Our regional limb service fits adults who have lost a hand below the elbow.
We invite designs for a left myoelectric prosthetic hand, medium adult size, complete with the forearm socket it is worn on.

1. We need 250 a year. The hand is the same for all; each socket is shaped from its wearer's scan.
2. Grips: power, tripod, key, hook, and pointing with the index finger. The wearer's other hand may help to prepare a grip, not to hold it.
3. Fingers close from open to fist in 1 s (90 degrees a second at the knuckle).
4. Pinch between thumb and fingertip: at least 25 N.
5. Each fingertip and the thumb tip hold 1.8 kg.
6. Hook grip: 450 N static, shared by four fingers.
7. A grip holds when the power is off.
8. No damage from 50 N pushing an open fingertip back, from 80 N on the back of the thumb, or from a blow that folds a finger toward the palm.
9. Wrist to middle fingertip at most 210 mm; palm at most 95 mm wide and 55 mm thick, the thumb's root apart.
10. Hand, socket and battery together: 1,000 g.
11. The hand fits our 50 mm quick-disconnect wrist, which turns by hand. Its plug has a 24 mm pilot, a 44 mm flange and four M3 screws at ±5.5 and ±17.5 mm. Its coupling is 40 mm across and 19.4 mm long. A four-contact connector runs through its centre.
12. It uses two of our stock electrodes, 27 x 18 x 9.5 mm, and a 7.4 V rechargeable supply.
13. The socket stays on without straps. The wearer pulls in with a sock through a passage of at least 15 mm.
14. Daily wear with sweat in the socket, which must not reach the electronics. No immersion.
15. Clinics change a finger or the battery with hand tools, breaking no bonded joint between housings.

**Design reasoning**

**What sizes the hand**

In a hook grip each finger carries 450 / 4 = 112 N on its first segment. I size the open fingertip for 60 N and the back of the thumb for 100 N, a fifth to a quarter above the brief. The mass budget is 600 g for the hand and 400 g for the forearm.

**1. Five motors, and a thumb swung by hand.** One motor with a differential for all fingers would be lighter, but the index could not point while the others stay shut. Each digit therefore has its own motor. The thumb must also swing between opposed and lateral. The other hand may do that, so a sixth motor, 25 g before its own drive to the swing, is left out.

**2. Finger motors lie lengthwise in the palm.** A 12 mm motor with its head and encoder is 38 mm long. The first finger segment is only 37 mm between pivots, so the motor cannot go there with a screw. Tendons from the forearm would have to cross the quick disconnect, whose centre is taken by the connector. In the palm the knuckles stand 20 mm apart and fan by 3 degrees from finger to finger. The motors end 78 mm behind the knuckles, where 20 − 78 × tan 3° = 15.9 mm remains between centres, or 3.9 mm between motors. The thumb has no room in the palm and carries its own motor.

**3. A fine screw holds the grip.**
- The thread is 6-32 UNC, with a lead of 0.794 mm and a lead angle of 4.8 degrees. Greased, with friction near 0.10, its friction angle is about 6.6 degrees, so it locks. A two-start thread would rise about 9.6 degrees, run back and need a brake.
- Force: 4.6 mN m/A × 2 A × 16 = 147 N mm, about 115 after gear losses. Then 115 × 2π / 0.794 × 0.42 = 380 N.
- Speed: the 8 mm crank needs 11.4 mm of nut travel, or 14.4 turns. At 920 rpm that takes 0.94 s.
- Two links join the nut to the crank. The nut's wings run in a T-slot and take the links' side force, so the screw is loaded along its axis.
- A 5 x 13 mm needle thrust bearing takes the grip's thrust. The estimate for 60 N on the open middle fingertip is up to 1,530 N, against about 5,700 N static. A bronze cup takes the reverse thrust.

**4. Pinch force.** In a tripod grip the nut moves 8.1 mm per radian of the knuckle: 380 × 8.1 = 3.1 N m. On the middle finger's pad the load acts 46 mm from the knuckle and 37 mm from the middle joint, which turns 1.1 times as fast there: 3.1 / (0.046 + 1.1 × 0.037) = 36 N, about 32 after pin friction. The thumb's worst ratio is 6.0 mm per radian, fully open: 380 × 6.0 / 70.5 = 32 N at the pad, about 30 after friction.

**5. One rod bends the middle joint.** A second motor per finger has no room. A 38 mm rod from the knuckle base turns the middle joint from 3 to 105 degrees while the knuckle turns from −6 to 84. The rod is moulded in glass-filled PPS and is meant to be the finger's cheap fuse. Milled shoulders on the first segment catch the rod's eye pin when an open fingertip is pushed back, so the rod does not break over the middle pin.

**6. A blow folds the finger without turning the screw.** The locked screw cannot yield. The drive pin therefore sits at the end of a 25 degree arc slot in the first segment. Two springs hold it there with about 2 × 0.65 N mm/degree × 22 degrees = 29 N mm. The slot gives only in closing, so a hook load still pulls on its solid end.

**7. The thumb's swing clicks into two places.** A 5 mm ball, pressed with about 37 N, drops into one of two seats 68 degrees apart. The holding torque is estimated at 0.65 N m. The thumb has no overload slot: 100 N × 80 mm / 5.99 mm = 1,340 N along its screw. Two 2 mm dowels hold the cup, with four shear areas of 3.14 mm² each, at 107 MPa.

**8. Materials follow exposure and load.**
- Chassis, knuckle bases, thumb body and thumb bracket are 7075-T6.
- The knuckle bases' domes are the bare outside of the hand, so they are anodised. Stainless 304 could be polished instead of coated, but the four would weigh about 160 g instead of 57 g, and hand, socket and battery together 1,060 g.
- First segments are A356 in the T6 temper, for the crank and the tongue.
- Distal segments are PA6-GF30.

**9. Three current limits for five motors.** Five motors at 2 A would draw 10 A; pack and connector are rated for 7 A. Index and thumb share one limit, ring and little another, and the middle finger has its own. The hand then draws about 6.2 A. Digits on a shared limit tighten in turn, and their screws hold what is reached. The connector's four contacts carry supply, ground, open and close.

**10. Two shells carry the forearm.** The inner socket follows the scan; the outer shell carries the wrist, the pack and the leads. A carbon laminate would be stiffer for its weight but needs a form for each wearer. PA12 is printed straight from the scan. Two springy ears close behind the elbow's condyles. Each spreads about 5.5 mm to let the elbow in, with an estimated 30 N. A flange bedded in sealant keeps sweat from the ears' slits out of the space between the shells. The donning tube has a 16.6 mm bore and is sealed at both ends.

**Making, at 250 a year**
- Investment casting: first segments, 1,000 a year; working faces and bores are machined.
- Injection moulding: rods, and distal segments with draft and a cored shank.
- Milling: chassis, knuckle bases, nuts, and the thumb's mount, detent plate, bracket and body.
- Turning: screws, cups, bushes, wrist plate and lamination ring.
- Laser cutting: links, with both eyes reamed in one jig.
- Nylon powder printing: covers, collar, thumb shell and forearm, with no tooling.
- Compression moulding: fingertip, palm and thumb pads, and the silicone gaiter.
- Bought: gearmotors, thrust bearings, dowels, pack, electrodes, disconnect and connector.

**Assembly and service**
1. Press bushes into each housing; slide in nut and links, then the home pin.
2. Stack cup, screw and bearing on the gearmotor, run the screw into the nut, and lock the cup with its dowels.
3. Build each finger aside and pin it to its base.
4. Screw the thumb's swivel to the chassis; add thumb and finger units.
5. Fit wrist and control board; plug in every lead. The finger motors' leads rise from the motors' ends to the board, and the thumb's has a slack loop.
6. With the digits run open, fit the back cover, then the palm cover. Pull on the gaiter, tuck in its lip, and bond the thumb's pad last.
7. Fit socket, electrodes and donning tube into the outer shell. Loops of about 60 mm let the ring be plugged in outside it. Close the lid with the pack.

For service, a finger unit comes off with two M2 screws once the covers are off and its lead is unplugged. The pack comes out with its lid on two screws, and is held to the lid by pull-tab tape.

**Check against the brief**
- Grips: met; each digit closes on its own motor, and the thumb clicks into its opposed or lateral place.
- Closing time: not shown yet. Running free at 7.4 V it comes to 0.94 s, but starting up and a pack below about 7 V use up the rest. It has to be timed on a low pack; if it is over 1 s, gear ratio and pinch must be worked out anew.
- Pinch: met by calculation in a tripod grip, about 30 N; missed with the fingers fully open, at about 14 N. If thread friction rises to 0.15, screw force falls to about 290 N and pinch to about 23 N, so the grease must keep it under about 0.13; to be tested. Question to the buyer: must fully open fingers reach 25 N too? That takes 25 / 14 = 1.8 times the screw force, so larger motors; to close as fast, they would draw 3 × 2 × 1.8 = 11 A through the three limits, more than the 7 A of pack and connector.
- 1.8 kg (17.7 N) at the tips: held by the screws, to be tested. A fully open finger presses with only about 14 N, so it holds this load but cannot lift it. Sideways on the thumb: 19 N in a tripod grip, but only about 9 N fully open; missed there. The detent must hold 0.65 × 17.7 / 9 = 1.3 N m; ball and spring have to be worked out, and the thumb will be harder to swing.
- Hook, 450 N: about 410 N on each screw at the closed stop; hand and wrist are to be proof tested. The socket misses it: ears that spread at 30 N cannot hold 450 N along a straight arm. The load could fall on someone, so a lock that the other hand can open must keep the ears from spreading once the elbow is in. The elbow's condyles then carry the load; what they and the ears bear has to be tested, and the forearm marked with that load if it is under 450 N. The model has neither this lock nor the other three changes in this list, the stronger detent, the fingers' release and the boards' coating, and all four hold up its release to the clinics.
- Holding without power: met while thread friction stays above 0.073; to be tested with the chosen grease.
- Knocks: to be tested. Within about 3 degrees of fully open the shoulders give before the rod, from about 65 N. A blow that folds a finger beyond its slot's 25 degrees lands on the locked screw; the force left by then has to be worked out.
- Size: met; about 185 mm long, under 84 mm wide, 50 mm thick.
- Mass: about 957 g by estimate as modelled, only 4% under the limit, so not proven. The knuckle bases decide it: in 7075-T6 they save 160 × (1 − 2.8 / 7.9) = 103 g against stainless 304, with which the hand would be about 100 g over its budget. The four changes still to come have 1,000 − 957 = 43 g between them, so hand, socket and battery have to be weighed with all of them in.
- Wrist, electrodes and supply: met. The wrist plate has a 24 mm bore and four M3 holes at ±5.5 and ±17.5 mm, the ring's seat is 40 mm across and 19.4 mm long, the electrodes' windows are 27.6 x 18.6 mm, and the pack gives 7.4 V.
- Donning passage: met, 16.6 mm. Strapless hold in daily wear: to be tested on wearers.
- Sweat: to be tested. The hand's joints are open, so its boards need a protective coating, which isn't in the model yet.
- Service: met for the battery, and for a finger while the digits can be run open, which the cover screws need. A finger that has failed shut is locked over the palm; reaching the screws then is to be tested, and for such a finger the need is missed so far. Each finger's drive must get a release that a clinic can work from outside with a hand tool; its place has to be worked out.

design.py (build123d, millimetres) builds the pieces and their assembly, and ends with product, the parts list, where each made piece names the folder of its shop programs. Its other words: bodies: what moves as one, the first standing still; joins: how the copies of a body hold; joints: a tree, each at 0 in the pose drawn; stops: copies that meet at the end of a range; loops: pins that close a linkage; couples: gears, screws, belts and cables; followers: pushed along until they touch; springs: their two ends; cables: drawn only; order: each copy with the way it comes from, and how far; show: about six seconds of the product at work; stands: false if it is held, hung or bolted down; mounted: what a wall, door or bench holds; slings: cloth or cord fast to two bodies; bends: pressed aside as the other moves; carries: the load of its use; yearly: how many are made in a year; spec: the ratings, loads, sizes and flows of such a product; drives: what moves each axis; tools: tool points with their payload. Part 1 of 3:

FILE: design.py
"""Left myoelectric hand, medium size, on a below-elbow socket: five screw-driven digits, a swinging thumb and a passive wrist."""
import math
from bisect import bisect
from functools import cache
from itertools import accumulate

from build123d import *


# ---- Pose. The hand's frame lies at its base on the wrist axis: x to the elbow, y to the palm side, z to the thumb side.
AXIS_HEIGHT = 46
KNUCKLE_POSE, KNUCKLE_OPEN, KNUCKLE_SHUT = 77, -6, 84
THUMB_POSE, THUMB_SHUT, THUMB_OPEN = 46, -5, 55  # from the wrist axis
SWING_OPPOSED, SWING_TRAVEL = -7, 68  # from the palm's normal

# ---- Fingers: knuckle pivot, fan, arch, and the length from the middle joint to the fixed bend
FINGERS = {
    "index": ((-93, -3, 30), 4.5, 4.5, 25),
    "middle": ((-94, -4, 10), 1.5, 1.5, 31),
    "ring": ((-94, -4, -10), -1.5, -1.5, 25),
    "little": ((-93, -3, -30), -4.5, -4.5, 20),
}
DIGITS = [*FINGERS, "thumb"]

# ---- Linkage. A finger's frames lie on its pivots: X outward, Y to the gripping side, Z along the pin.
PROXIMAL_L, ROD_L, DISTAL_CRANK, DISTAL_CRANK_ANGLE = 37, 38, 5.9, 48  # the middle joint turns 1.14 times the knuckle
GROUND, GROUND_ANGLE = 7, -60  # the rod's fixed pin
CRANK, CRANK_ANGLE, CRANK_EYE, CRANK_W, FOLD = 8, 61, 2.6, 5.2, 25  # drive crank and its overload slot
LINK_L, LINK_T, LINK_EYE, LINK_WAIST, TRUNNION_D, TRUNNION_EYE = 15, 1, 2.1, 3, 3, 2.5  # a link on each side of the screw
PIVOT_D, PIN_D, EYE_PIN_D, PIN_PLAY, PIN_PRESS = 3, 2, 2.5, 0.05, 0.02  # m6 dowels, ISO 8734
SIDE_PLAY, PRINT_PLAY, LEAD_IN = 0.1, 0.3, 0.3
BUSH_D, BUSH_L, BUSH_PRESS, BUSH_FLANGE_D, BUSH_FLANGE = 4.5, 2, 0.03, 6.2, 0.4
EYE_BUSH_D, EYE_BUSH_L = 4, 2.2
EYE_FLANGE_D = 5.4  # the eye bushes grip their pin, and the rod's reamed eye runs on it

# ---- Knuckle base; the thumb body has the same drive housing
KNUCKLE_W, FORK_W, CHEEK_R, THUMB_CHEEK_R, EAR_R = 15.2, 11, 6.4, 4.6, 2.7
DOME_END, DOME_ROUND = -17, 7
ROOF, FOOT, FOOT_FRONT = -4, 9.5, -9
TAIL_X, TAIL_BOTTOM, TAIL_R, TAIL_CORNER = -26.7, 9.2, 3.5, 1.5  # the end round the bearing
KEEL_R, KEEL_PLAY, KEEL_WAY = 7.3, 0.2, 9  # its wall hangs below the foot, into a groove of the chassis
FORK_END, FORK_ROOF, FORK_CORNER = -9.2, -3.7, 2.7
CHANNEL_W, CHANNEL_CORNER, GUIDE_PLAY, GUIDE_CORNER, GUIDE_RUNOUT = 7.6, 1.52, 0.05, 3, 0.2  # the nut's T-slot, whose end is the closed stop
HOME_PIN_Y = -0.9  # the open stop, on which a digit is homed
FOOT_SCREWS, FOOT_THREAD = ((-17, 5.7), (-24, -5.7)), 6  # M2

# ---- Screw drive, greased: the 6-32 UNC thread rises 4.8 degrees and locks itself, so a grip holds without current
SCREW_Y, SCREW_D, LEAD, SCREW_TIP, THREAD_END, SCREW_WAY = 3.5, 3.5, 25.4 / 32, -9.4, -26.2, 4.2
# 60 N on the open middle fingertip puts up to 1530 N on the screw and 650 N on the rod. The rod's eye parts between 800 and 2100 N, with 4900 N at most on the bearing.
BEARING_X, BEARING_BORE, BEARING_D, BEARING_W = -27.5, 5, 13, 2.3  # AX 5 13 needle thrust bearing, 5700 N static, in an H7 seat
RACE_D, RACE_T = 12.4, 0.8  # its hardened plate CP 5 13
COLLAR_D, COLLAR_L, PILOT_L, JOURNAL_D, JOURNAL_L, TANG_W, TANG_L = 11.5, 1.6, 2, 6, 2.8, 1.5, 1.8
CUP_FLOOR, END_PLAY = 3.2, 0.1  # the bronze cup carries the screw's journal and takes the reverse thrust
# Two dowels cross the housing and the cup's slots: 100 N on the back of the thumb, 1340 N along the screw, shears them with 110 MPa.
CUP_PIN, CUP_PIN_X, CUP_PIN_Y, CUP_PIN_Z, HOUSING_END = (2, 10), -35, 3.1, 5.6, -39
NUT_FRONT, NUT_REAR, NUT_TOP, NUT_BOTTOM = 3, -4.5, -1.2, 6.5  # front and rear from its trunnions, which lie level with the screw, top and bottom from the pivot's level
WING_REAR, WING_W, WING_T = -2.2, 10, 1.8  # the wings bear the links' side force
MOTOR_D, MOTOR_L, ENCODER_D, ENCODER_L = 12, 38, 10, 3  # coreless motor, 16:1 head and encoder
NOSE_D, NOSE_L, NOSE_SCREW, DIMPLE, SET_SCREW = 7, 4.5, 2.2, 0.7, (2, 3)  # the nose sits in the cup, where a set screw in its dimple takes only the torque
COLLAR_FACE = BEARING_X - BEARING_W - RACE_T
COLLAR_END = COLLAR_FACE - COLLAR_L
SCREW_END = COLLAR_END - JOURNAL_L
MOTOR_FACE = COLLAR_END - END_PLAY - CUP_FLOOR - NOSE_L

# ---- Proximal segment, an A356 casting in the T6 temper. Rows of a sculpted body: x, across from and to, palm side, back, fullness, widest line.
SHELL_ROOT, PROXIMAL_PALM, LUG_R, NECK_TOP = 6.9, 6, 3.3, -2.1
LUG_W, ARBOR_D, NOTCH_END = 7.5, 5, 10.3  # room for springs and links
TONGUE_W, TONGUE_R, TONGUE_BACK, SLOT_W, SLOT_ROOF = 6.4, 4.2, 5.5, 3.5, -4.3
TUNNEL_FLOOR, TUNNEL_RAMP, SLOT_END, SLOT_SAW_D = 2.3, (19, 30), 29, 40  # the rod's way over the crank
BRIDGE_Y, SLIT_W, SLIT_END = -0.8, 1.6, 34.7  # the tongue is solid from its back to the rod's way, and only its nose is slit: 1.8 kg sideways on the fingertip gives 45 MPa
TONGUE_CUTS = (((SLOT_END, BRIDGE_Y + SLOT_SAW_D / 2), SLOT_W), ((SLIT_END + SLOT_SAW_D / 2, BRIDGE_Y), SLIT_W))  # the saw's centre and width
SHOULDER, SHOULDER_ANGLE, SHOULDER_R = 4.5, 28, 2.2  # on each cheek of the tongue: its centre from the middle pivot, and its radius
MIDDLE_STOP, EYE_WAY_PLAY, EYE_WAY_SWEEP = -2, 0.1, 45  # an open fingertip that is pushed back lands the eye's pin on the shoulders at this angle, so the rod cannot break over the middle pin
PROXIMAL_ROWS = (
    (SHELL_ROOT, -7.6, 7.6, -6.6, 9.6, (3.4, 5), 0),
    (13, -7.6, 7.6, -6.6, 8.8, (3.2, 5), 0),
    (20, -7.4, 7.4, -6.6, 7.7, (3, 5), 0),
    (24.5, -7.1, 7.1, -6.6, 6.9, (2.8, 5), 0),
    (27, -5.9, 5.9, -6.4, 6.1, (2.8, 4), 0),
    (30.4, -5.3, 5.3, -6.4, 5.7, (3, 4), 0),
)
SCOOP_AT, SCOOP = (-5.3, 8.4), ((8, 0), (12, 2.5), (17, 3.4), (21.5, 3.8), (24, 2.7), (25, 0))
POCKET_FLOOR, POCKET = -3.4, ((SHELL_ROOT, 4.9, -7.6, -8.5), (18.2, 4, -5, -5.4))  # for the rod's guard: x, half width, edge, crown
PROXIMAL_PAD_X, PROXIMAL_PAD = 18, (14, 11, 2, 3)

# ---- Coupling rod: a barrel head and a guard close the bent knuckle. It is the finger's fuse, changed by two pins with the finger off the chassis.
ROD_T, ROD_NECK, ROD_EYE, HEAD_R, HEAD_END_R, HEAD_W = 3.2, 3.5, 2.9, 3.2, 2.3, 9.6
GUARD = ((0, 4.5, -0.9, -2.3, -3.1), (13, 3.7, -1.9, -2.7, -3))  # x, half width, underside, edge, crown

# ---- Distal segment and fingertip pad; lengths along the finger count from the fixed bend
DISTAL_W, DISTAL_R, DISTAL_LOBE, TIP_BEND, TIP_BEND_R = 11.2, 6, 3.7, 20, 30
PAD_START, PAD_SEAT, RIB_W, RIB_DEPTH, RIB_END = -9, -1.8, 4.4, 2.4, 17
DRAFT, SHANK_CORE, SHANK_WALL = 0.6, (6.5, 6.5, 1.5), 2.4  # glass-filled nylon, cored from the fork up to a wall behind the pad
TIP_PAD_ROWS = ((PAD_START - 1, -6.1, 6.1, -5.6, 5, 2.6, 1), (4, -6.4, 6.4, -6, 5, 2.6, 1), (24, -6.5, 6.5, -6, 5, 2.4, 1))

# ---- Return springs: two on each knuckle hold the drive pin at the end of its slot, so the motor opens the finger too. They wind only under a blow.
SPRING_WIRE, SPRING_WIRE_W = 0.65, 0.45  # flat drawn spring wire of 1900 MPa or more: its radial depth, and its width along the arbor
SPRING_R, SPRING_PITCH, SPRING_LEG, SPRING_SEAT = 3.1, 0.48, 8.5, 20  # the seat's heading
SPRING_TURNS = 2  # whole turns; the legs' headings add half a turn
SPRING_PRELOAD = 22  # degrees: the legs stand 29 apart when free and 7 as fitted

# ---- Thumb
SWING_AT, SWING_ARM, SWING_SHAFT_D = (-36, 22, 24), 20, 4
HUB_L, THUMB_CRANK_ANGLE = 14, 115
MOUNT_LUG, MOUNT_R, MOUNT_RAIL, MOUNT_FOOT_Z, MOUNT_FOOT_W, MOUNT_SCREW_Z = 4, 8.2, (3.5, 4), 1, 12, 3.1
DETENT_R, BALL_D, SEAT_D, SEAT_RIM, DETENT_DEPTH = 8, 5, 4.1, 3.2, 13  # 37 N on the greased ball holds 0.65 N m, 19 N across the pad in a tripod grip
DETENT_COIL, DETENT_WIRE, DETENT_COILS, DETENT_FREE = 4.8, 0.9, 6.5, 11.8  # 17 N/mm; spring wire EN 10270-1 DH of 2270 MPa or more, ends closed and ground
STOP_PIN, STOP_R, STOP_ANGLE, STOP_DEPTH = (2.5, 8), 5.2, -36, 4
MAGNET_D, MAGNET_T, MAGNET_FLOOR = 4, 2, 3.1
THUMB_MID, SPIGOT_R, SPIGOT_START = (ROOF + FOOT) / 2, 8.5, -12
SPOT_FACE_D, SPOT_FACE_Y = 2.5, -2.4  # on the round spigot, a level start for each cup pin and its reamer
SHELL_PRESS, SHELL_CORNER, MOTOR_ROOM = 0.06, 3.1, 0.7  # the shell's milled seat is tight on the spigot, and it stands clear of the motor: a full pinch bends it 0.2
THUMB_SEAM, THUMB_NECK_R, THUMB_NECK_END, THUMB_SCREW_X = -29, 9.7, -17, -21
THUMB_ROWS = (
    (-86, -7.7, 7.7, -12.9, 3.8, 2.4, -5.5),
    (-75, -8.5, 8.5, -13, 5.5, 2.5, -4.2),
    (-67, -8.8, 8.8, -12.9, 7.3, 2.6, -3),
    (-50, -9.4, 9.4, -12.7, 7.6, 2.6, -2.8),
    (THUMB_SEAM, -10, 10, -12.8, 7.4, 2.1, -2.8),
)
THUMB_PAD_SEAT, THUMB_PAD_END, THUMB_CORE_R, THUMB_CORE_END, TREAD = 5, -41.5, 7.7, -80, 0.7
THUMB_GROOVES, THUMB_PANEL_X, THUMB_PANEL = (-79.5, -76.5, -73.5, -70.5), -55, (23, 9)
THUMB_FLANK, SEAM_W, SEAM_DEPTH = ((-68, 3, 3), (-40, 3.5, 6), (-41, 12, 5), (-76, 8, 2)), 0.8, 0.4  # the seam round each flank's panel: x, y, radius
# The gaiter's folds: place along the thumb and radius. Its root: y, x from and to, z from and to. Its hem has a lip that buttons under the covers.
GAITER_WALL, GAITER_LIP, CUFF_L, CUFF_STRETCH, FOLD_R = 1.2, 1, 4, 0.6, 1.5
CUFF_RIDGE_W = 1  # a step in the cuff hooks behind a ridge round the thumb's neck; both are as high as the cuff is stretched
LIP_T, GROOVE_WALL, GROOVE_END = 1.5, 1, 22  # toward the palm's middle, where the swing pulls on it, a groove of the palm cover traps the lip
CUFF_BEADS, CUFF_BEAD = (1.4, 3.4), (10.5, 0.7)  # two ribs round the cuff: places from the seam; radius of their centres, and their own
GAITER_FOLDS = ((THUMB_SEAM, 10.7), (-21, 11.1), (-12.5, 14.4), (-10.5, 11.8), (-2, 15.6), (0.5, 12.4), (7, 15.4), (10.4, 10.5), (13, 5), (13, 0))
GAITER_ROWS = ((-2, -49, -22.5, 11.5, 30, (4, 2.6)), (1, -50, -21, 11, 33, (4, 2.6)), (8, -52, -18, 10, 39.5, (5, 2.6)), (20, -52, -17.5, 9, 39.5, (3.6, 2.8)), (30, -51, -19, 9, 37, 2.7), (38, -46, -22, 11.5, 32, 2.4), (44, -40, -28, 16, 27, 2.2))

# ---- Palm
PALM_ROWS = (
    (-83.5, -40.5, 40.5, -14.5, 12.5, (3.2, 6), 0),
    (-72, -41.5, 41.5, -14.5, 16.5, (2.9, 6), 0),
    (-58, -41, 42, -15, 19.5, (2.7, 4.5), 0),
    (-42, -39, 40, -18, 21.5, (2.6, 3), 0),
    (-26, -36, 38, -22, 22.5, (2.4, 2.5), 0),
    (-15, -32, 35, -23.5, 23.5, 2.2, 0),
    (-6, -27, 28.5, -24.5, 24.5, 2, 0),
    (0, -25, 25, -25, 25, 2, 0),
)
COVER_WALL, COVER_SPLIT, COVER_LAP, COVER_GAP = 1.8, 7.4, 2, 0.3
KNUCKLE_SEAM = ((-76, -46), (-68.5, -32), (-71.5, -20), (-71.5, -10), (-72.5, 0), (-71, 10), (-71.5, 20), (-68, 31), (-78, 46))  # x, z
KNUCKLE_RIB = (-79, -9.5)  # front and underside
VALLEYS, VALLEY_R = ((-83, -22.9, -20), (-83, -23.3, 0), (-83, -22.9, 20)), 12  # centres of the hollows between the knuckles
THUMB_RIM = (2.5, 0.8)  # width and height of the bead round the thumb's opening
BUTTON_AT, BUTTON_SLOPE, BUTTON_L, BUTTON_W, BUTTON_T = (-42, -22.4, 0), 4, 46, 20, 1.2
BUTTON_PLINTH, BUTTON_BLEND = (7, 12), 4  # the rise round the panel: depth and spread of its foot
# The panel bridges two foam pads, 5 N/mm in all; its pip stands 0.2 over the switch's dome, which travels 0.3.
MEMBRANE, FOAM_T, FOAM_PAD, FOAM_X, PIP_D, PIP_H = (34, 13, 0.8), 1.5, (10, 3), 19.3, 3, 0.5
SWITCH_SLIT_X, SWITCH_SLIT = 13, (4, 6.5)  # passes the JST SH plug
PALM_PAD_AT, PALM_PAD = (-66, 13.9, 0), (23, 46, 2.2)
PALM_SCREWS, PALM_SCREW_SEAT = ((-47, -23), (-21, -10), (-23, 3)), 12

# ---- Chassis and boards
CHASSIS_FACE, CHASSIS_BACK, SEAT_RIB, SEAT_END = 10, 7, 4.5, -59
CHASSIS_EDGE = ((-81, 36.5, 3), (-66, 36.5, 4), (-56, 32, 4), (-48, 29, 4), (-22, 29, 4), (-13, 21, 0), (-4, 21, 0))
CHASSIS_WINDOW = (-36, -3, 22, 10)  # x, z, length, width
THUMB_TAB = ((-55, 31.5, 4), (-24.4, 31.5, 2))  # widens the edge under the thumb mount
SPINE, SPINE_W, SPINE_TOP = ((-52, 17.7), (-12, 15.6)), 2.6, -5  # two ribs between the motors, into the wrist blocks
WRIST_BLOCK, WRIST_SCREW_Y, WRIST_SCREW_Z, WRIST_THREAD = (9, 7.5), 5.5, 17.5, 7
PILLAR_D, BOARD_Y, BOARD_T, BOARD_THREAD = 4.4, -10, 1, 5
BOARD_PILLARS, COVER_PILLARS = ((-36, -16.8), (-36, 16.8)), ((SPINE[0][0], -SPINE[0][1]), SPINE[0], (-8.5, -6.5))
BOARD_EDGE = ((-68, 22, 2), (-17, 22, 2))
SENSOR_BOARD, SENSOR_Z, SENSOR_SCREW_Z = (12, 20, 0.8), 15.8, BOARD_PILLARS[1][1]
# The board's sockets: x and z of each mouth, and the way that it faces
SOCKETS = {"wrist": (-17, 0, 0), "index": (-28.6, 22, 90), "middle": (-17, 12.2, 0), "ring": (-17, -12.2, 0), "little": (-28.6, -22, 270), "thumb": (-44, 22, 90),
           "sensor": (-44, -22, 270), "button": (-68, 0, 180), "vibrator": (-60, -22, 270)}
VIBRATOR_AT, VIBRATOR = (-34, CHASSIS_FACE, -22), (8, 0, 2.7)

# ---- Wrist: the 50 mm size of the common prosthetic quick disconnect
WRIST_D, PLATE_D, PLATE_FRONT, PLATE_RIM = 50, 43, -4, 1.5
PLATE_FLAT = 12.5  # lets the palm cover slide past the spigot
PLUG_FLANGE_D, PLUG_FLANGE, PLUG_PILOT_D, PLUG_D, PLUG_END = 44, 2.5, 24, 28, 18
COUPLING_D, COUPLING_FRONT, COUPLING_END = 40, 4.1, 23.5
RING_D, RING_END, COAX_D, COAX_PITCH = 46, 27, 12, 1
RING_GROOVES, RING_GROOVE = (14.5, 22.5), (3, 0.6)  # key the resin
COAX_SOCKETS, COAX_SOCKET_DEPTH = ((0, 2, 6, 2.8), (-1.9, -2, 3, 2.4), (1.9, -2, 3, 2.4)), 4  # for supply and electrodes: y, z, width, height
COLLAR_FRONT, COLLAR_PADS, COLLAR_PAD_STEP, COLLAR_HOLE = 1.8, 5, 16, 2
RING_SCREW_X, RING_SCREW_ANGLES, RING_SCREW_R = 20, (50, 140, 230, 320), 25

# ---- Forearm
FOREARM_FRONT, FOREARM_WALL, SOCKET_WALL = 14, 2.2, 3
FOREARM_ROWS = (
    (FOREARM_FRONT, -25, 25, -25, 25, 2),
    (25, -25.5, 26, -25.5, 25.5, 2),
    (45, -30, 30.5, -30, 30, 2),
    (60, -35, 32.5, -35, 35, 2),
    (80, -42, 33.5, -39, 39, 2),
    (100, -45, 34, -42, 42, 2),
    (124, -AXIS_HEIGHT, 34, -43.5, 43, 2),
    (148, -44.5, 33, -42, 42, 2),
    (166, -42, 50, -42.3, 42.3, 2.2),
    (190, -42.5, 66, -42.7, 42.7, 2.3),
    (222, -45.5, 72, -43.5, 43.5, 2.4),
)
SOCKET_ROWS = (  # the stump lies along the forearm's underside, and the pack above it
    (54, -39.5, 20.5, -30.5, 30.5, 2),
    (112, -42.7, 23, -34, 33, 2),
    (136, -42.4, 24.9, -34.6, 33.5, 2),
    (152, -40.4, 28.4, -36.8, 35.5, 2.1),
    (170, -38.2, 48, -38.5, 38.5, 2.1),
    (190, -38.5, 62, -38.8, 38.8, 2.3),
    (222, -41.8, 69, -39.8, 39.8, 2.4),
)
# Two springy ears, free of the socket's rim and of the outer shell, close from 71 wide at the condyles to 60 behind them, so the socket hangs on the elbow.
# The elbow passes by spreading each 5.5, with 30 N and 26 MPa; the outer shell stops them at 6.3.
GRIP_ROWS = ((170, -38.2, 48, -37.5, 37.5, 2.1), (181, -38.6, 55, -37.2, 37.2, 2.2), (195, -33, 62, -31.8, 31.8, 2.3), (222, -38, 69, -37, 37, 2.4))
EAR_ROOT, EAR_TIP, EAR_HEIGHT, EAR_W, EAR_TIP_W = 145, 204, 5, 30, 22  # the height counts as the brim's does
EAR_INSET, EAR_SWELL, EAR_SLIT, EAR_ROUND = 0.2, 1.7, 2, 0.8  # an ear tapers from 4.3 thick to 2.6
CONDYLE_X, BLISTER, BLISTER_RISE, BLISTER_BLEND, VENT_D = 181, (30, 26), 2.6, 15, 3  # the outer shell swells over each condyle, with a vent in its crown: half length and radius
BULKHEAD_X, BULKHEAD_T, BULKHEAD_GAP = 141, 1.6, 0.8  # a flange on the socket, bedded in neutral-curing silicone sealant, keeps sweat from the ears' slits out of the room between the walls
BRIM, BRIM_TURN = ((0, -70), (197, -70), (211, -36, 25), (209, 10, 40), (180, 38, 12), (149, 31, 4), (143, 45), (0, 45)), 22  # x and height, turned about the arm
BRIM_ROUND, OUTER_BRIM_ROUND = 1.2, 0.5  # on the inner edges of socket and outer shell
DONNING_AT, DONNING_WAY, DONNING_D = (37.5, 0, 27), (0.6, 0, -0.8), 19
DONNING_WALL, DONNING_L, DONNING_SPIGOT = 1.2, 30.5, 4
LID_X, LID_ANGLE, LID_TILT, LID_SEAT, LID_SHIFT = 94, 29, 3.5, 33.5, 3  # the battery's flat lid on its plinth
LID, LID_T, LID_CORNER, LID_SCREW = (80, 43), 1.8, 12, 35.8
PLINTH_LAND, PLINTH_DEPTH, PLINTH_SPREAD, PLINTH_LEAN, PLINTH_BLEND = 0.8, 16, (10, 6), -2, 6
BATTERY, PACK_X, POCKET_WALL, PACK_ROOM = (54, 35, 10), 3.3, 1, 1.1  # the pack hangs in a frame under the lid, outside the socket's wall, with room to swell by a tenth
HATCH = (64, 38.4)
CHARGE_BOARD, CHARGE_BOARD_AT, BOARD_POST = (40.4, 11.5, 1), (-30.5, -11.3), (4, 3)  # stands in two grooved posts ahead of the pack: x and depth
CHARGE_SOCKETS = {"hand": -11.4, "button": -0.9, "pack": 7.6, "port": 15.6}  # along its top edge, no two alike, each with its mouth toward the lid
ELECTRODE, ELECTRODE_RIM, ELECTRODE_PROUD = (27, 18, 9.5), (2, 1.8), 1.5  # the rim's width, and its shoulder behind the contacts
ELECTRODE_NOTCH = (5.5, 3)  # passes the lead at the window's front end; a tab of the rim covers it
ELECTRODES_FROM, ELECTRODE_ANGLES = (121, 0, -9.5), (169, 16)  # over the extensors and the flexors
ELBOW_SCREWS = ((184, 43, -1), (174, 16, 1), (203, -15, -1), (203, -31, 1))  # x, z and side; two above the ears and two below, all in the socket's rigid rim
ELBOW_PAD_D, ELBOW_PAD_DEPTH = 8, 2.1  # the socket meets the outer shell on a pad round each insert
PEG_X, PEG_Z, PEG_D, PEG_L, PEG_TAPER = 47, -19, 7, 14, 10  # a tapered peg, bedded in the same sealant as the flange, carries the socket's closed end: its tip's place and diameter
PEG_LUG_R, PEG_LUG_T, PEG_LUG_FOOT = 7, 4, (18, -32)  # its lug stands on the outer shell's floor: the foot's half width and height
PORT_D, PORT_L, PORTS = 12, 7, ((46, -10), (64, -13))  # power button and charging port on the inner side


# ======== Linkage and frames
def polar(r, angle, at=(0, 0)):
    return at[0] + r * math.cos(math.radians(angle)), at[1] + r * math.sin(math.radians(angle))


def heading(a, b):
    return math.degrees(math.atan2(b[1] - a[1], b[0] - a[0]))


ROD_PIN, CRANK_PIN = polar(GROUND, GROUND_ANGLE), polar(DISTAL_CRANK, DISTAL_CRANK_ANGLE)


def four_bar(knuckle):
    """The middle joint's angle and the rod's heading at a knuckle angle."""
    joint = polar(PROXIMAL_L, knuckle)
    span = math.dist(joint, ROD_PIN)
    crank = heading(ROD_PIN, joint) + math.degrees(math.acos((ROD_L**2 - span**2 - DISTAL_CRANK**2) / (2 * span * DISTAL_CRANK)))
    return crank - knuckle - DISTAL_CRANK_ANGLE, heading(ROD_PIN, polar(DISTAL_CRANK, crank, joint))


def slider(crank):
    """The trunnions' place and the link's heading at a crank angle."""
    pin = polar(CRANK, crank)
    x = pin[0] - math.sqrt(LINK_L**2 - (pin[1] - SCREW_Y) ** 2)
    return x, heading((x, SCREW_Y), pin)


def spot(frame, *point):
    return (frame * Pos(*point)).position if point else frame.position


def way(frame, *direction):
    return spot(frame, *direction) - frame.position


MIDDLE_POSE, ROD_POSE = four_bar(KNUCKLE_POSE)
TO_X, TO_PALM, TO_BACK, FLIP = Rot(0, 90, 0), Rot(-90, 0, 0), Rot(90, 0, 0), Rot(180, 0, 0)  # where a part's +Z comes to point
HAND = Pos(0, 0, AXIS_HEIGHT)
BRACKET = Pos(SWING_AT) * Rot(SWING_OPPOSED, 0, 0) * Pos(0, SWING_ARM, 0) * FLIP
THUMB = BRACKET * Rot(0, 0, THUMB_POSE)
KNUCKLE = {n: Pos(at) * Rot(0, fan, 0) * Rot(-arch, 0, 0) * Rot(0, 180, 0) for n, (at, fan, arch, _) in FINGERS.items()}
PROXIMAL = {n: f * Rot(0, 0, KNUCKLE_POSE) for n, f in KNUCKLE.items()}
DISTAL = {n: f * Pos(PROXIMAL_L, 0) * Rot(0, 0, MIDDLE_POSE) for n, f in PROXIMAL.items()}
DRIVE = {**KNUCKLE, "thumb": THUMB}
CRANK_POSE = {**{n: KNUCKLE_POSE + CRANK_ANGLE for n in FINGERS}, "thumb": THUMB_CRANK_ANGLE - THUMB_POSE}
CRANK_RANGE = {**{n: (KNUCKLE_SHUT + CRANK_ANGLE, KNUCKLE_OPEN + CRANK_ANGLE) for n in FINGERS}, "thumb": (THUMB_CRANK_ANGLE - THUMB_SHUT, THUMB_CRANK_ANGLE - THUMB_OPEN)}
CHANNEL_END = {n: slider(shut)[0] + NUT_REAR for n, (shut, _) in CRANK_RANGE.items()}
HOME_PIN = {n: (slider(opened)[0] + NUT_FRONT + PIN_D / 2, HOME_PIN_Y) for n, (_, opened) in CRANK_RANGE.items()}
MOTOR_SCREW = Pos(MOTOR_FACE + NOSE_SCREW, SCREW_Y - NOSE_D / 2 + DIMPLE - SET_SCREW[1]) * TO_BACK
CUP_PINS = [Pos(CUP_PIN_X, CUP_PIN_Y + CUP_PIN[1] / 2, side * CUP_PIN_Z) * TO_BACK for side in (1, -1)]
SPOT_FACES = [Pos(CUP_PIN_X, SPOT_FACE_Y, side * CUP_PIN_Z) * TO_BACK for side in (1, -1)]
STOP_SEAT = Pos(-HUB_L / 2, *polar(-STOP_R, STOP_ANGLE, (SWING_ARM, 0))) * TO_X * FLIP
SEATS = [polar(DETENT_R, SWING_OPPOSED + angle) for angle in (0, SWING_TRAVEL)]
NUT = {n: f * Pos(slider(CRANK_POSE[n])[0], 0) for n, f in DRIVE.items()}
LINK = {n: f * Pos(0, SCREW_Y) * Rot(0, 0, slider(CRANK_POSE[n])[1]) for n, f in NUT.items()}
BUTTON = Pos(BUTTON_AT) * Rot(0, 0, -BUTTON_SLOPE) * TO_BACK
BUTTON_FLOOR = BUTTON * Pos(0, 0, -BUTTON_T - FOAM_T)
LID_FRAME = Rot(-LID_ANGLE, 0, 0) * Pos(LID_X, LID_SHIFT, LID_SEAT) * Rot(0, -LID_TILT, 0)
LID_SCREWS = [LID_FRAME * Pos(x, 0, LID_T) for x in (-LID_SCREW, LID_SCREW)]
PACK = LID_FRAME * Pos(PACK_X, 0, -BATTERY[2])
CHARGER = LID_FRAME * Plane((CHARGE_BOARD_AT[0], 0, CHARGE_BOARD_AT[1]), x_dir=(0, 1, 0), z_dir=(1, 0, 0)).location
ELBOW = Rot(-BRIM_TURN, 0, 0)
RING_SCREWS = [Rot(a, 0, 0) * Pos(RING_SCREW_X, 0, RING_SCREW_R) for a in RING_SCREW_ANGLES]
WRIST_SCREWS = [(y, z) for y in (-WRIST_SCREW_Y, WRIST_SCREW_Y) for z in (-WRIST_SCREW_Z, WRIST_SCREW_Z)]
LUG_X, MOUNT_FOOT = HUB_L / 2 + SIDE_PLAY, CHASSIS_FACE - SWING_AT[1]
MOUNT_SCREWS = [(x * (LUG_X + MOUNT_LUG / 2), MOUNT_FOOT_Z + z * MOUNT_SCREW_Z) for x in (-1, 1) for z in (-1, 1)]
BALL_X = LUG_X - math.sqrt(BALL_D**2 - SEAT_D**2) / 2
DETENT_FLOOR = HUB_L / 2 - DETENT_DEPTH
# The heads of the knuckle screws lie just under the chassis' face.
KNUCKLE_SCREWS = [f * Pos(x, FOOT + CHASSIS_FACE - 0.25 - spot(f, x, FOOT, z).Y, z) * TO_PALM for f in KNUCKLE.values() for x, z in FOOT_SCREWS]


# ======== Sketches and features
def outline(corners, plane=Plane.XY):
    """A polygon through (x, y), or (x, y, corner radius)."""
    with BuildSketch() as s:
        Polygon(*[c[:2] for c in corners], align=None)
        for x, y, r in (c for c in corners if len(c) > 2 and c[2]):
            fillet(s.vertices().sort_by_distance((x, y, 0))[0], r)
    return plane * s.sketch


def belt(circles, plane=Plane.XY):
    """The outline that wraps circles (x, y, radius) anticlockwise; radius 0 is a corner, a negative one a hollow."""
    runs = []
    for a, b in zip(circles, [*circles[1:], circles[0]]):
        out = heading(a, b) - math.degrees(math.acos((a[2] - b[2]) / math.dist(a[:2], b[:2])))
        runs.append((polar(a[2], out, a), polar(b[2], out, b), polar(1, out + 90), b[2]))
    with BuildSketch() as s:
        with BuildLine():
            for (start, end, along, r), following in zip(runs, [*runs[1:], runs[0]]):
                Line(start, end)
                if r:
                    TangentArc(end, following[0], tangent=along)
        make_face()
    return plane * s.sketch


def oblong(frame, length, width, r=None):
    """A rectangle with round corners; without r, with round ends."""
    with BuildSketch() as s:
        RectangleRounded(length, width, r) if r else SlotOverall(length, width)
    return frame * s.sketch


def disc(frame, d):
    with BuildSketch() as s:
        Circle(d / 2)
    return frame * s.sketch


def arc_slot(r, start, sweep, width, plane=Plane.XY):
    with BuildSketch() as s:
        with BuildLine(mode=Mode.PRIVATE):
            path = CenterArc((0, 0), r, start, sweep)
        SlotArc(path, width)
    return plane * s.sketch


def crowned(x, half, flat, edge, crown):
    """A section across X with a flat side and an arched one."""
    with BuildSketch() as s:
        with BuildLine():
            Polyline((edge, -half), (flat, -half), (flat, half), (edge, half))
            ThreePointArc((edge, half), (crown, 0), (edge, -half))
        make_face()
    return Plane.YZ.offset(x) * s.sketch


def both_sides(edge):
    """A symmetric outline from its one edge."""
    return [*((x, -z, r) for x, z, r in edge), *edge[::-1]]


def bore(frame, d, depth):
    """A hole from the frame's origin, down its Z."""
    extrude(disc(frame, d), -depth, mode=Mode.SUBTRACT)


def tapped(frame, d, pitch, depth):
    """A blind thread, with the tap drill's run-out under it."""
    bore(frame, d, depth)
    bore(frame, d - pitch, depth + 2 * pitch)


def lead_in(frame, d):
    """The chamfer at the mouth of a hole."""
    r = d / 2 + LEAD_IN
    revolve(frame * outline([(0, 0), (0, -r), (r, 0)], Plane.XZ), Axis(frame), mode=Mode.SUBTRACT)


def countersunk(frame, d, depth):
    """Clearance for an ISO 10642 screw whose head's top lies at the frame."""
    head, hole = 1.12 * d, 0.55 * d
    revolve(frame * outline([(0, 2), (0, -depth), (hole, -depth), (hole, hole - head), (head + 0.6, 0.6), (head + 0.6, 2)], Plane.XZ), Axis(frame), mode=Mode.SUBTRACT)


def turned(profile, y=0.0, mode=Mode.ADD):
    """A profile (x, radius) revolved about a line along X."""
    revolve(Pos(0, y) * outline(profile), Axis((0, y, 0), (1, 0, 0)), mode=mode)


# ======== Sculpted bodies
def cross_section(z0, z1, low, high, n_high, n_low, mid):
    """Two half superellipses across X, from z0 to z1; heights count toward -Y."""
    z, half, edges = (z0 + z1) / 2, (z1 - z0) / 2, []
    for rise, power in ((high - mid, n_high), (low - mid, n_low)):
        turns = [k * math.pi / 400 for k in range(401)]
        fine = [Vector(0, -mid - rise * round(math.sin(t), 12) ** (2 / power), z + half * math.copysign(abs(math.cos(t)) ** (2 / power), math.cos(t))) for t in turns]
        run = [0, *accumulate((b - a).length for a, b in zip(fine, fine[1:]))]
        spots = [(bisect(run, s := run[-1] * k / 12) - 1, s) for k in range(1, 12)]
        points = [fine[0], *(fine[i] + (fine[i + 1] - fine[i]) * ((s - run[i]) / (run[i + 1] - run[i])) for i, s in spots), fine[-1]]
        ways = [Vector(0, -side * rise, 0).normalized() * (run[-1] / 12) for side in (1, -1)]
        edges.append(Edge.make_spline(points, ways, parameters=list(range(13)), scale=False))
    return Wire(edges)


def rounded(row, depth, how):
    """Rows that close an end over depth, as a "dome" or "flat" with an edge of that radius."""
    x, z0, z1, low, high, n_high, n_low, mid = row
    z, out = (z0 + z1) / 2, []
    for f in (0.12, 0.2, 0.3, 0.4, 0.5, 0.6, 0.7, 0.8, 0.87, 0.93, 0.97, 0.99, 1):
        k, edge = (f, 0) if how == "dome" else (1, abs(depth) * (1 - f))
        out.append((x + depth * (1 - math.sqrt(1 - f * f)), z + (z0 - z) * k + edge, z + (z1 - z) * k - edge, mid + (low - mid) * k + edge, mid + (high - mid) * k - edge, n_high, n_low, mid))
    return out


def even(rows, count):
    """Rows at even steps, on curves that pass through the given ones and never overshoot them."""
    steps = [math.hypot(b[0] - a[0], max(abs(v - u) for u, v in zip(a[1:5], b[1:5]))) for a, b in zip(rows, rows[1:])]
    rates = [[(v - u) / h for u, v in zip(a, b)] for a, b, h in zip(rows, rows[1:], steps)]
    slopes = [rates[0], *([2 * p * q / (p + q) if p * q > 0 else 0 for p, q in zip(a, b)] for a, b in zip(rates, rates[1:])), rates[-1]]
    out = []
    for i in range(count):
        s, k = i * sum(steps) / (count - 1), 0
        while k < len(steps) - 1 and s > steps[k]:
            s, k = s - steps[k], k + 1
        t, h = s / steps[k], steps[k]
        out.append([(1 + 2 * t) * (1 - t) ** 2 * a + t * (1 - t) ** 2 * h * p + t * t * (3 - 2 * t) * b + t * t * (t - 1) * h * q for a, b, p, q in zip(rows[k], rows[k + 1], slopes[k], slopes[k + 1])])
    return out


@cache
def body(rows, wall=0.0, start=None, end=None, spine=Pos, count=24):
    """A smooth solid through rows; with wall, the room inside it. start and end: (depth, how) closes that end. spine places the section at x."""
    rows = [(*r[:5], *(r[5] if isinstance(r[5], tuple) else (r[5], r[5])), r[6] if len(r) > 6 else (r[3] + r[4]) / 2) for r in rows]
    near = [(rows[max(k - 1, 0)], rows[min(k + 1, len(rows) - 1)]) for k in range(len(rows))]
    rows = [(r[0], *(r[i] + wall * math.hypot(1, (b[i] - a[i]) / (b[0] - a[0])) * (1 if i % 2 else -1) for i in range(1, 5)), *r[5:]) for r, (a, b) in zip(rows, near)]
    for side, how in ((1, start), (-1, end)):
        first, *rest = rows[::side]
        first = (first[0] + side * (wall if how else -bool(wall)), *first[1:])
        rows = ((rounded(first, side * max(how[0] - wall, 1), how[1]) if how else [first]) + rest)[::side]
    return Solid.make_loft([spine(r[0]) * cross_section(*r[1:]) for r in even(rows, count)])


def tip_spine(s):
    """The fingertip's middle line, with its fixed bend about s = 0."""
    half = TIP_BEND_R * math.radians(TIP_BEND) / 2
    on_arc = min(max(s, -half), half)
    return Pos(-half, TIP_BEND_R) * Rot(0, 0, math.degrees((on_arc + half) / TIP_BEND_R)) * Pos(s - on_arc, -TIP_BEND_R)


def root_spine(y):
    """The gaiter's root rises from the palm along y."""
    return Plane((0, y, 0), x_dir=(0, -1, 0), z_dir=(1, 0, 0)).location


def palm_skin(wall=0.0):
    return body(PALM_ROWS, wall, start=(4, "flat"), count=36)


def thumb_skin(wall=0.0):
    return body(THUMB_ROWS, wall, start=(7, "dome"), count=30)


def forearm_skin(wall=0.0):
    return body(FOREARM_ROWS, wall)


def socket_skin(wall=0.0):
    """The socket's outside; with wall, the room for the stump."""
    return body(SOCKET_ROWS, wall, start=(36, "dome"), count=40)


def ear_skin(wall, swell=0.0):
    """A face of the ears; swell thickens them toward their roots."""
    rows = [(row, swell * min(max((EAR_TIP - row[0]) / (EAR_TIP - EAR_ROOT), 0), 1) ** 2) for row in (*SOCKET_ROWS[:-3], *GRIP_ROWS)]
    return body(tuple((x, z0 - t, z1 + t, low - t, high + t, n) for (x, z0, z1, low, high, n), t in rows), wall, count=40)


def tip_pad_skin():
    return body(TIP_PAD_ROWS, end=(6.5, "dome"), spine=tip_spine)


@cache
def on_forearm(origin, direction):
    """The frame where a ray leaves the forearm's skin, Z outward."""
    point, normal = max(forearm_skin().find_intersection_points(Axis(origin, direction)), key=lambda hit: hit[0].dot(Vector(direction)))
    return Plane(point, z_dir=normal).location


def along_arm(point, normal):
    return Plane(point, x_dir=Vector(1, 0, 0) - normal * normal.X, z_dir=normal).location


@cache
def electrodes():
    """The frames of the electrodes' contact faces: X along the arm, Z outward."""
    frames = []
    for angle in ELECTRODE_ANGLES:
        ray = Axis(ELECTRODES_FROM, (0, *polar(1, angle)))
        point, normal = max(socket_skin(SOCKET_WALL).solid().find_intersection_points(ray), key=lambda hit: hit[0].dot(ray.direction))
        frames.append(along_arm(point, normal) * Pos(0, 0, -ELECTRODE_PROUD))
    return frames


def elbow_screws():
    return [on_forearm((x, 0, z), (0, side, 0)) * Pos(0, 0, -0.4) for x, z, side in ELBOW_SCREWS]


def ports():
    return [on_forearm((x, 0, z), (0, 1, 0)) for x, z in PORTS]


def condyles():
    """The frames on the forearm's skin over the elbow's two condyles: X along the arm, Z outward."""
    skin = [on_forearm(tuple(spot(ELBOW, CONDYLE_X, 0, EAR_HEIGHT)), tuple(way(ELBOW, 0, side, 0))) for side in (-1, 1)]
    return [along_arm(f.position, way(f, 0, 0, 1)) for f in skin]


# ======== Fingers
def housing_side(cheek, front, stock=0.0):
    """The drive housing from the side; front carries the outline on from the roof to the pivot's cheek."""
    foot, end = FOOT + stock, HOUSING_END - stock
    return belt([(0, 0, cheek), (-5.9, 6.4, -2.2), (FOOT_FRONT - stock / 2, foot, 0), (end, foot, 0), (end, ROOF, 0), *front])


def fork_plan(end, width=FORK_W, corner=FORK_CORNER):
    """A slot that is open toward the finger, drawn on the housing's foot."""
    return outline([(end, -width / 2, corner), (12, -width / 2), (12, width / 2), (end, width / 2, corner)], Plane.XZ.offset(-FOOT))


def guide_plan(digit):
    return fork_plan(CHANNEL_END[digit] - GUIDE_RUNOUT, WING_W + 2 * GUIDE_PLAY, GUIDE_CORNER)


def drive_seats(digit, fork_roof):
    """Fork, the nut's T-slot and home pin, bush seats, one bore for thrust bearing (AX 5 13) and cup, and the holes of the cup's pins."""
    extrude(fork_plan(FORK_END), FOOT - fork_roof, mode=Mode.SUBTRACT)
    extrude(fork_plan(CHANNEL_END[digit], CHANNEL_W, CHANNEL_CORNER), FOOT - NUT_TOP - WING_T, mode=Mode.SUBTRACT)
    extrude(Pos(0, NUT_TOP + WING_T + GUIDE_PLAY - FOOT) * guide_plan(digit), WING_T + 2 * GUIDE_PLAY, mode=Mode.SUBTRACT)
    bore(Pos(0, 0, KNUCKLE_W / 2), BUSH_D, KNUCKLE_W)
    bore(Pos(*HOME_PIN[digit], KNUCKLE_W / 2), PIN_D - PIN_PRESS, KNUCKLE_W)
    rear = Pos(HOUSING_END, SCREW_Y) * TO_X * FLIP
    bore(rear, BEARING_D, BEARING_X - HOUSING_END)
    lead_in(rear, BEARING_D)
    bore(rear, SCREW_WAY, CHANNEL_END[digit] - HOUSING_END + 1)
    for frame in CUP_PINS:
        extrude(disc(frame, PIN_D - PIN_PRESS), KNUCKLE_W, both=True, mode=Mode.SUBTRACT)


def tail_section(x):
    """The knuckle base's end: square round the bearing's bore, with a keel under it."""
    half = KNUCKLE_W / 2
    with BuildSketch() as s:
        add(outline([(ROOF, -half, TAIL_R), (TAIL_BOTTOM, -half, TAIL_CORNER), (TAIL_BOTTOM, half, TAIL_CORNER), (ROOF, half, TAIL_R)]))
        add(disc(Pos(SCREW_Y, 0), 2 * KEEL_R))
    return Plane.YZ.offset(x) * s.sketch


@cache
def knuckle_form(stock=0.0):
    """The knuckle base's outside, before its slots and holes; stock is left on foot and rear face."""
    r, end, foot = KNUCKLE_W / 2, HOUSING_END - stock, FOOT + stock
    with BuildPart() as p:
        extrude(outline([(TAIL_X, ROOF), (10, ROOF), (10, foot), (TAIL_X, foot)]), r, both=True)
        revolve(outline([(DOME_END, 0), (10, 0), (10, r), (DOME_END, r, DOME_ROUND)], Plane.XZ.offset(-ROOF)), Axis((0, ROOF, 0), (1, 0, 0)), 180)
        extrude(housing_side(CHEEK_R, [(DOME_END - 2, -12, 0), (-6, 2, 14), (*ROD_PIN, EAR_R)], stock), KNUCKLE_W, both=True, mode=Mode.INTERSECT)
        extrude(tail_section(end), TAIL_X - end)
    return p.part


def make_knuckle_base():
    with BuildPart() as p:
        add(knuckle_form())
        drive_seats("index", FORK_ROOF)
        extrude(fork_plan(0), 25, mode=Mode.SUBTRACT)  # window for the rod's head
        bore(Pos(*ROD_PIN, KNUCKLE_W / 2), PIN_D - PIN_PRESS, KNUCKLE_W)
        for x, z in FOOT_SCREWS:
            tapped(Pos(x, FOOT, z) * TO_PALM, 2, 0.4, FOOT_THREAD)
    return p.part


def lug_side():
    return belt([(0, 0, LUG_R), (4.4, NECK_TOP - 2.5, -2.5), (11, NECK_TOP, 0), (11, 5.6, 0), (*polar(CRANK, CRANK_ANGLE), CRANK_EYE)])


def tongue_side():
    shoulder = (*polar(SHOULDER, SHOULDER_ANGLE, (PROXIMAL_L, 0)), SHOULDER_R)
    return belt([(PROXIMAL_L, 0, TONGUE_R), (PROXIMAL_L - 5.3, 2.6, -1.5), (24, 1.1, 0), (24, -TONGUE_BACK, 0), (PROXIMAL_L - 0.5, TONGUE_R - TONGUE_BACK, TONGUE_R), (PROXIMAL_L + 2.5, 2.6 - TONGUE_R, 2.6), shoulder])


def eye_pin_way():
    """The way of the eye's pin round the tongue; its end in the shoulder is the middle joint's stop."""
    start = DISTAL_CRANK_ANGLE + MIDDLE_STOP + math.degrees(EYE_WAY_PLAY / DISTAL_CRANK)
    return Pos(PROXIMAL_L, 0) * arc_slot(DISTAL_CRANK, start, EYE_WAY_SWEEP, EYE_PIN_D + 2 * EYE_WAY_PLAY)


def guard_pocket():
    return [crowned(x, half, POCKET_FLOOR, edge, crown) for x, half, edge, crown in POCKET]


def proximal_form(stock=0.0):
    """The proximal segment's outside; stock is left on the faces of lugs and tongue."""
    with BuildPart() as p:
        add(body(PROXIMAL_ROWS, count=18))
        extrude(outline([(0, PROXIMAL_PALM), (26.6, PROXIMAL_PALM, 1), (28.1, 0.5, 3), (31, -3.4), (31, 12), (0, 12)]), KNUCKLE_W, both=True, mode=Mode.SUBTRACT)
        for side in (-1, 1):
            with BuildSketch(Plane((0, SCOOP_AT[0], side * SCOOP_AT[1]), x_dir=(1, 0, 0), z_dir=(0, -side, 0))):
                with BuildLine():
                    Spline(*SCOOP)
                    Line(SCOOP[-1], SCOOP[0])
                make_face()
            revolve(axis=Axis((0, SCOOP_AT[0], side * SCOOP_AT[1]), (1, 0, 0)), mode=Mode.SUBTRACT)
        extrude(lug_side(), FORK_W / 2 - SIDE_PLAY + stock, both=True)
        extrude(tongue_side(), TONGUE_W / 2 + stock, both=True)
    return p.part

def rod_tunnel():
    start, end = TUNNEL_RAMP
    return outline([(-40, SLOT_ROOF), (start, SLOT_ROOF), (end, BRIDGE_Y), (end, TUNNEL_FLOOR), (-40, TUNNEL_FLOOR)])


def saw_cut(x, y, to_x):
    """What the slitting saw sweeps, with its centre from (x, y) out to to_x."""
    return oblong(Pos((x + to_x) / 2, y), to_x - x + SLOT_SAW_D, SLOT_SAW_D)


def spring_notch():
    """Beside each lug, round its arbor: the wall toward the finger's back seats the spring's leg."""
    seat = polar(SPRING_R + SPRING_WIRE / 2, SPRING_SEAT - 90)
    near, far = ((x, seat[1] + (x - seat[0]) * math.tan(math.radians(SPRING_SEAT))) for x in (SHELL_ROOT, NOTCH_END))
    with BuildSketch() as s:
        add(outline([(-6, -6), (SHELL_ROOT, -6), near, (*far, 1.05), (NOTCH_END, 12), (-6, 12)]))
        Circle(ARBOR_D / 2, mode=Mode.SUBTRACT)
    return s.sketch


def link_notch():
    return outline([(-6, 3.6), (NOTCH_END, 1.7, 2.2), (NOTCH_END, 12), (-6, 12)])


def make_proximal_segment():
    with BuildPart() as p:
        add(proximal_form())
        loft(guard_pocket(), mode=Mode.SUBTRACT)
        extrude(rod_tunnel(), SLOT_W / 2, both=True, mode=Mode.SUBTRACT)
        for centre, width in TONGUE_CUTS:
            extrude(saw_cut(*centre, 2 * PROXIMAL_L), width / 2, both=True, mode=Mode.SUBTRACT)
        for side in (-1, 1):
            for notch, width in ((spring_notch(), LUG_W), (link_notch(), CRANK_W)):
                extrude(Pos(0, 0, side * width / 2) * notch, KNUCKLE_W / 2, dir=(0, 0, side), mode=Mode.SUBTRACT)
        extrude(arc_slot(CRANK, CRANK_ANGLE, -FOLD, PIN_D + 2 * PIN_PLAY), KNUCKLE_W, both=True, mode=Mode.SUBTRACT)
        extrude(eye_pin_way(), TONGUE_W, both=True, mode=Mode.SUBTRACT)
        with Locations((0, 0), (PROXIMAL_L, 0)):
            Hole((PIVOT_D - PIN_PRESS) / 2)
    return p.part


def make_proximal_pad():
    return make_slab(*PROXIMAL_PAD)


def tip_band(y0, y1, start, end):
    """A band that follows the fingertip's bend, between two depths."""
    def edge(y):
        return [(start, y), (-y * math.tan(math.radians(TIP_BEND / 2)), y, TIP_BEND_R - y), tuple(spot(tip_spine(end), 0, y))[:2]]
    return outline([*edge(y0), *edge(y1)[::-1]])


def pad_room(draft=0.0):
    """What the fingertip pad may fill: all beyond its seat, but the rib that keys it."""
    with BuildPart() as p:
        extrude(tip_band(PAD_SEAT, 12, PAD_START, 30), 10, both=True, taper=-draft)
        extrude(tip_band(PAD_SEAT - 1, RIB_DEPTH, PAD_START - 1, RIB_END), RIB_W / 2, both=True, taper=draft, mode=Mode.SUBTRACT)
    return p.part


def fork_room(bend):
    """The inside of a distal segment: the fork, the room for the tongue's shoulders and the rod's eye, and the core of the shank."""
    middle, rod = four_bar(KNUCKLE_SHUT)
    cheek = [(x, TONGUE_W / 2 + 2 * SIDE_PLAY - x * math.tan(math.radians(DRAFT)), 0) for x in (-8, 8)]
    with BuildPart() as p:
        extrude(outline([(-8, -8), (5.9, -8), (5.9, 2), (6.6, 10), (-8, 10)]), DISTAL_W / 2, both=True)
        Cylinder(SHOULDER + SHOULDER_R + PRINT_PLAY, DISTAL_W)
        extrude(outline(both_sides(cheek), Plane.XZ), 12, both=True, mode=Mode.INTERSECT)
        rod_room = belt([(*CRANK_PIN, ROD_EYE + PRINT_PLAY), (*polar(-7, rod - KNUCKLE_SHUT - middle, CRANK_PIN), ROD_NECK / 2 + PRINT_PLAY)])
        extrude(rod_room, SLOT_W / 2 + SIDE_PLAY, both=True)
        extrude(oblong(Plane.YZ, *SHANK_CORE), bend + PAD_START - SHANK_WALL, taper=DRAFT)
        fillet(p.faces().sort_by(Axis.X)[-1].edges(), SHANK_WALL / 4)
    return p.part


def distal_form(bend):
    """A distal segment without its holes."""
    rows = ((-bend - 7, -6.1, 6.1, -9.5, 5.9, (3.4, 5.5), 0), (-bend + 5.5, -6.1, 6.1, -9.3, 5.8, (3.2, 5.5), 0), (-bend + 12, -6, 6, -5.8, 5.6, 2.8, 0),
            (5, -5.5, 5.5, -5, 5.4, 2.6, 1), (23, -5.5, 5.5, -4, 5, 2.4, 1.4))
    with BuildPart() as p:
        add(Pos(bend, 0) * body(rows, end=(6, "dome"), spine=tip_spine, count=32))
        side = belt([(0, 0, DISTAL_R), (14, -7, 0), (70, -7, 0), (70, 25, 0), (11, 7.2, 0), (*CRANK_PIN, DISTAL_LOBE)])
        extrude(side, DISTAL_W / 2, both=True, taper=DRAFT, mode=Mode.INTERSECT)
        add(Pos(bend, 0) * pad_room(DRAFT), mode=Mode.SUBTRACT)
        add(fork_room(bend), mode=Mode.SUBTRACT)
    return p.part


def make_distal_segment(finger="index"):
    with BuildPart() as p:
        add(distal_form(FINGERS[finger][3]))
        Hole(BUSH_D / 2)
        with Locations(CRANK_PIN):
            Hole(EYE_BUSH_D / 2)
    return p.part


def make_long_distal_segment():
    return make_distal_segment("middle")


def make_short_distal_segment():
    return make_distal_segment("little")


def make_fingertip_pad():
    with BuildPart() as p:
        add(tip_pad_skin())
        add(pad_room(), mode=Mode.INTERSECT)
    return p.part


def make_coupling_rod():
    with BuildPart() as p:
        with BuildSketch(Plane.XZ):
            with BuildLine():
                ThreePointArc((-HEAD_END_R, -HEAD_W / 2), (-HEAD_R, 0), (-HEAD_END_R, HEAD_W / 2))
                Polyline((-HEAD_END_R, HEAD_W / 2), (0, HEAD_W / 2), (0, -HEAD_W / 2), (-HEAD_END_R, -HEAD_W / 2))
            make_face()
        revolve(axis=Axis.Z)
        loft([crowned(*row) for row in GUARD])
        neck = [(ROD_L - 4.5, side * (ROD_NECK / 2 + 3), -3) for side in (-1, 1)]  # passes the middle pin
        extrude(belt([(0, -2.3, 0), (14, -2.3, 0), neck[0], (ROD_L, 0, ROD_EYE), neck[1], (14, 2, 0), (8, 1.35, 0), (0, 1.35, 0)]), ROD_T / 2, both=True)
        Hole((PIN_D + PIN_PLAY) / 2)
        with Locations((ROD_L, 0)):
            Hole((EYE_PIN_D + PIN_PLAY) / 2)
    return p.part


def spring_path(side=1):
    """A return spring in the proximal segment's frame: the tip behind the drive pin, where the coil starts and ends, the tip on the seat."""
    leaves = CRANK_ANGLE + math.degrees(math.acos((SPRING_R + (SPRING_WIRE + PIN_D) / 2) / CRANK))
    wrap = 360 * SPRING_TURNS + (SPRING_SEAT - 90 - leaves) % 360
    inner = side * (LUG_W + SPRING_WIRE_W + SIDE_PLAY) / 2
    outer = inner + side * SPRING_PITCH * wrap / 360
    first, last = polar(SPRING_R, leaves), polar(SPRING_R, SPRING_SEAT - 90)
    return (*polar(SPRING_LEG, leaves - 90, first), inner), (*first, inner), (*last, outer), (*polar(SPRING_LEG, SPRING_SEAT, last), outer)


def make_return_spring():
    tip, first, last, other_tip = spring_path()
    r, half = SPRING_WIRE / 2 + 0.02, SPRING_WIRE_W / 2
    with BuildPart() as p:
        with BuildSketch(Plane.XY.offset(first[2] - half)):
            Circle(SPRING_R + r)
            Circle(SPRING_R - r, mode=Mode.SUBTRACT)
        extrude(amount=last[2] - first[2] + SPRING_WIRE_W)
        for root, end in ((first, tip), (last, other_tip)):
            with BuildSketch(Plane(root, x_dir=(0, 0, 1), z_dir=Vector(end) - Vector(root))):
                Rectangle(SPRING_WIRE_W, SPRING_WIRE)
            extrude(amount=SPRING_LEG)
    return p.part


def make_left_return_spring():
    with BuildPart() as p:
        add(make_return_spring())
        mirror(about=Plane.XY, mode=Mode.REPLACE)
    return p.part


def make_pivot_bush():
    r, flange, hole, length = (BUSH_D + BUSH_PRESS) / 2, BUSH_FLANGE_D / 2, (PIVOT_D + PIN_PLAY + BUSH_PRESS) / 2, BUSH_L  # the bore closes by the press
    with BuildPart() as p:
        revolve(outline([(hole, -length), (r - 0.2, -length), (r, 0.3 - length), (r, 0), (flange, 0), (flange, BUSH_FLANGE), (hole, BUSH_FLANGE)], Plane.XZ), Axis.Z)
    return p.part


def make_eye_bush():
    r, flange, hole, length = (EYE_BUSH_D + BUSH_PRESS) / 2, EYE_FLANGE_D / 2, (EYE_PIN_D - PIN_PRESS) / 2, EYE_BUSH_L
    with BuildPart() as p:
        revolve(outline([(hole, -length), (r - 0.2, -length), (r, 0.3 - length), (r, 0), (flange, 0), (flange, BUSH_FLANGE), (hole, BUSH_FLANGE)], Plane.XZ), Axis.Z)
    return p.part


# ======== Screw drive
def make_lead_screw():
    r, pilot, collar, journal = SCREW_D / 2, (BEARING_BORE - PIN_PRESS) / 2, COLLAR_D / 2, (JOURNAL_D - PIN_PLAY) / 2
    shoulder = COLLAR_FACE + PILOT_L
    with BuildPart() as p:
        turned([(SCREW_END, 0), (SCREW_TIP, 0), (SCREW_TIP, r - 0.5), (SCREW_TIP - 0.5, r), (shoulder + pilot - r, r), (shoulder, pilot),
                (COLLAR_FACE, pilot), (COLLAR_FACE, collar), (COLLAR_END, collar), (COLLAR_END, journal), (SCREW_END, journal)])
        flank = [(SCREW_END, TANG_W / 2 + LEAD_IN, 0), (SCREW_END + LEAD_IN, TANG_W / 2, 0), (SCREW_END + TANG_L, TANG_W / 2, 0)]
        extrude(outline(both_sides(flank), Plane.XZ), JOURNAL_D, both=True, mode=Mode.SUBTRACT)  # slot for the gearmotor's tang
    return p.part


def make_thrust_cup():
    r, nose, journal, length = (BEARING_D - PIN_PLAY) / 2, NOSE_D / 2, JOURNAL_D / 2, NOSE_L + CUP_FLOOR
    with BuildPart() as p:
        turned([(0, nose + LEAD_IN), (LEAD_IN, nose), (NOSE_L, nose), (NOSE_L, journal), (length - LEAD_IN, journal), (length, journal + LEAD_IN),
                (length, r - LEAD_IN), (length - LEAD_IN, r), (LEAD_IN, r), (0, r - LEAD_IN)])
        with Locations(*[(CUP_PIN_X - MOTOR_FACE, 0, side * CUP_PIN_Z) for side in (1, -1)]):
            Box(PIN_D + PIN_PLAY, BEARING_D, PIN_D + PIN_PLAY, mode=Mode.SUBTRACT)
        bore(Pos(NOSE_SCREW, -r) * TO_BACK, SET_SCREW[0], r)
    return p.part


def make_drive_nut():
    with BuildPart() as p:
        extrude(outline([(NUT_REAR, NUT_TOP), (NUT_FRONT, NUT_TOP), (NUT_FRONT, NUT_BOTTOM), (NUT_REAR, NUT_BOTTOM)]), CRANK_W / 2, both=True)
        extrude(oblong(Pos((WING_REAR + NUT_FRONT) / 2, NUT_TOP + WING_T / 2), NUT_FRONT - WING_REAR, WING_T, LEAD_IN), WING_W / 2, both=True)
        extrude(disc(Pos(0, SCREW_Y), TRUNNION_D - PIN_PLAY), CRANK_W / 2 + SIDE_PLAY + LINK_T, both=True)
        bore(Pos(NUT_FRONT, SCREW_Y) * TO_X, SCREW_D, NUT_FRONT - NUT_REAR)
    return p.part
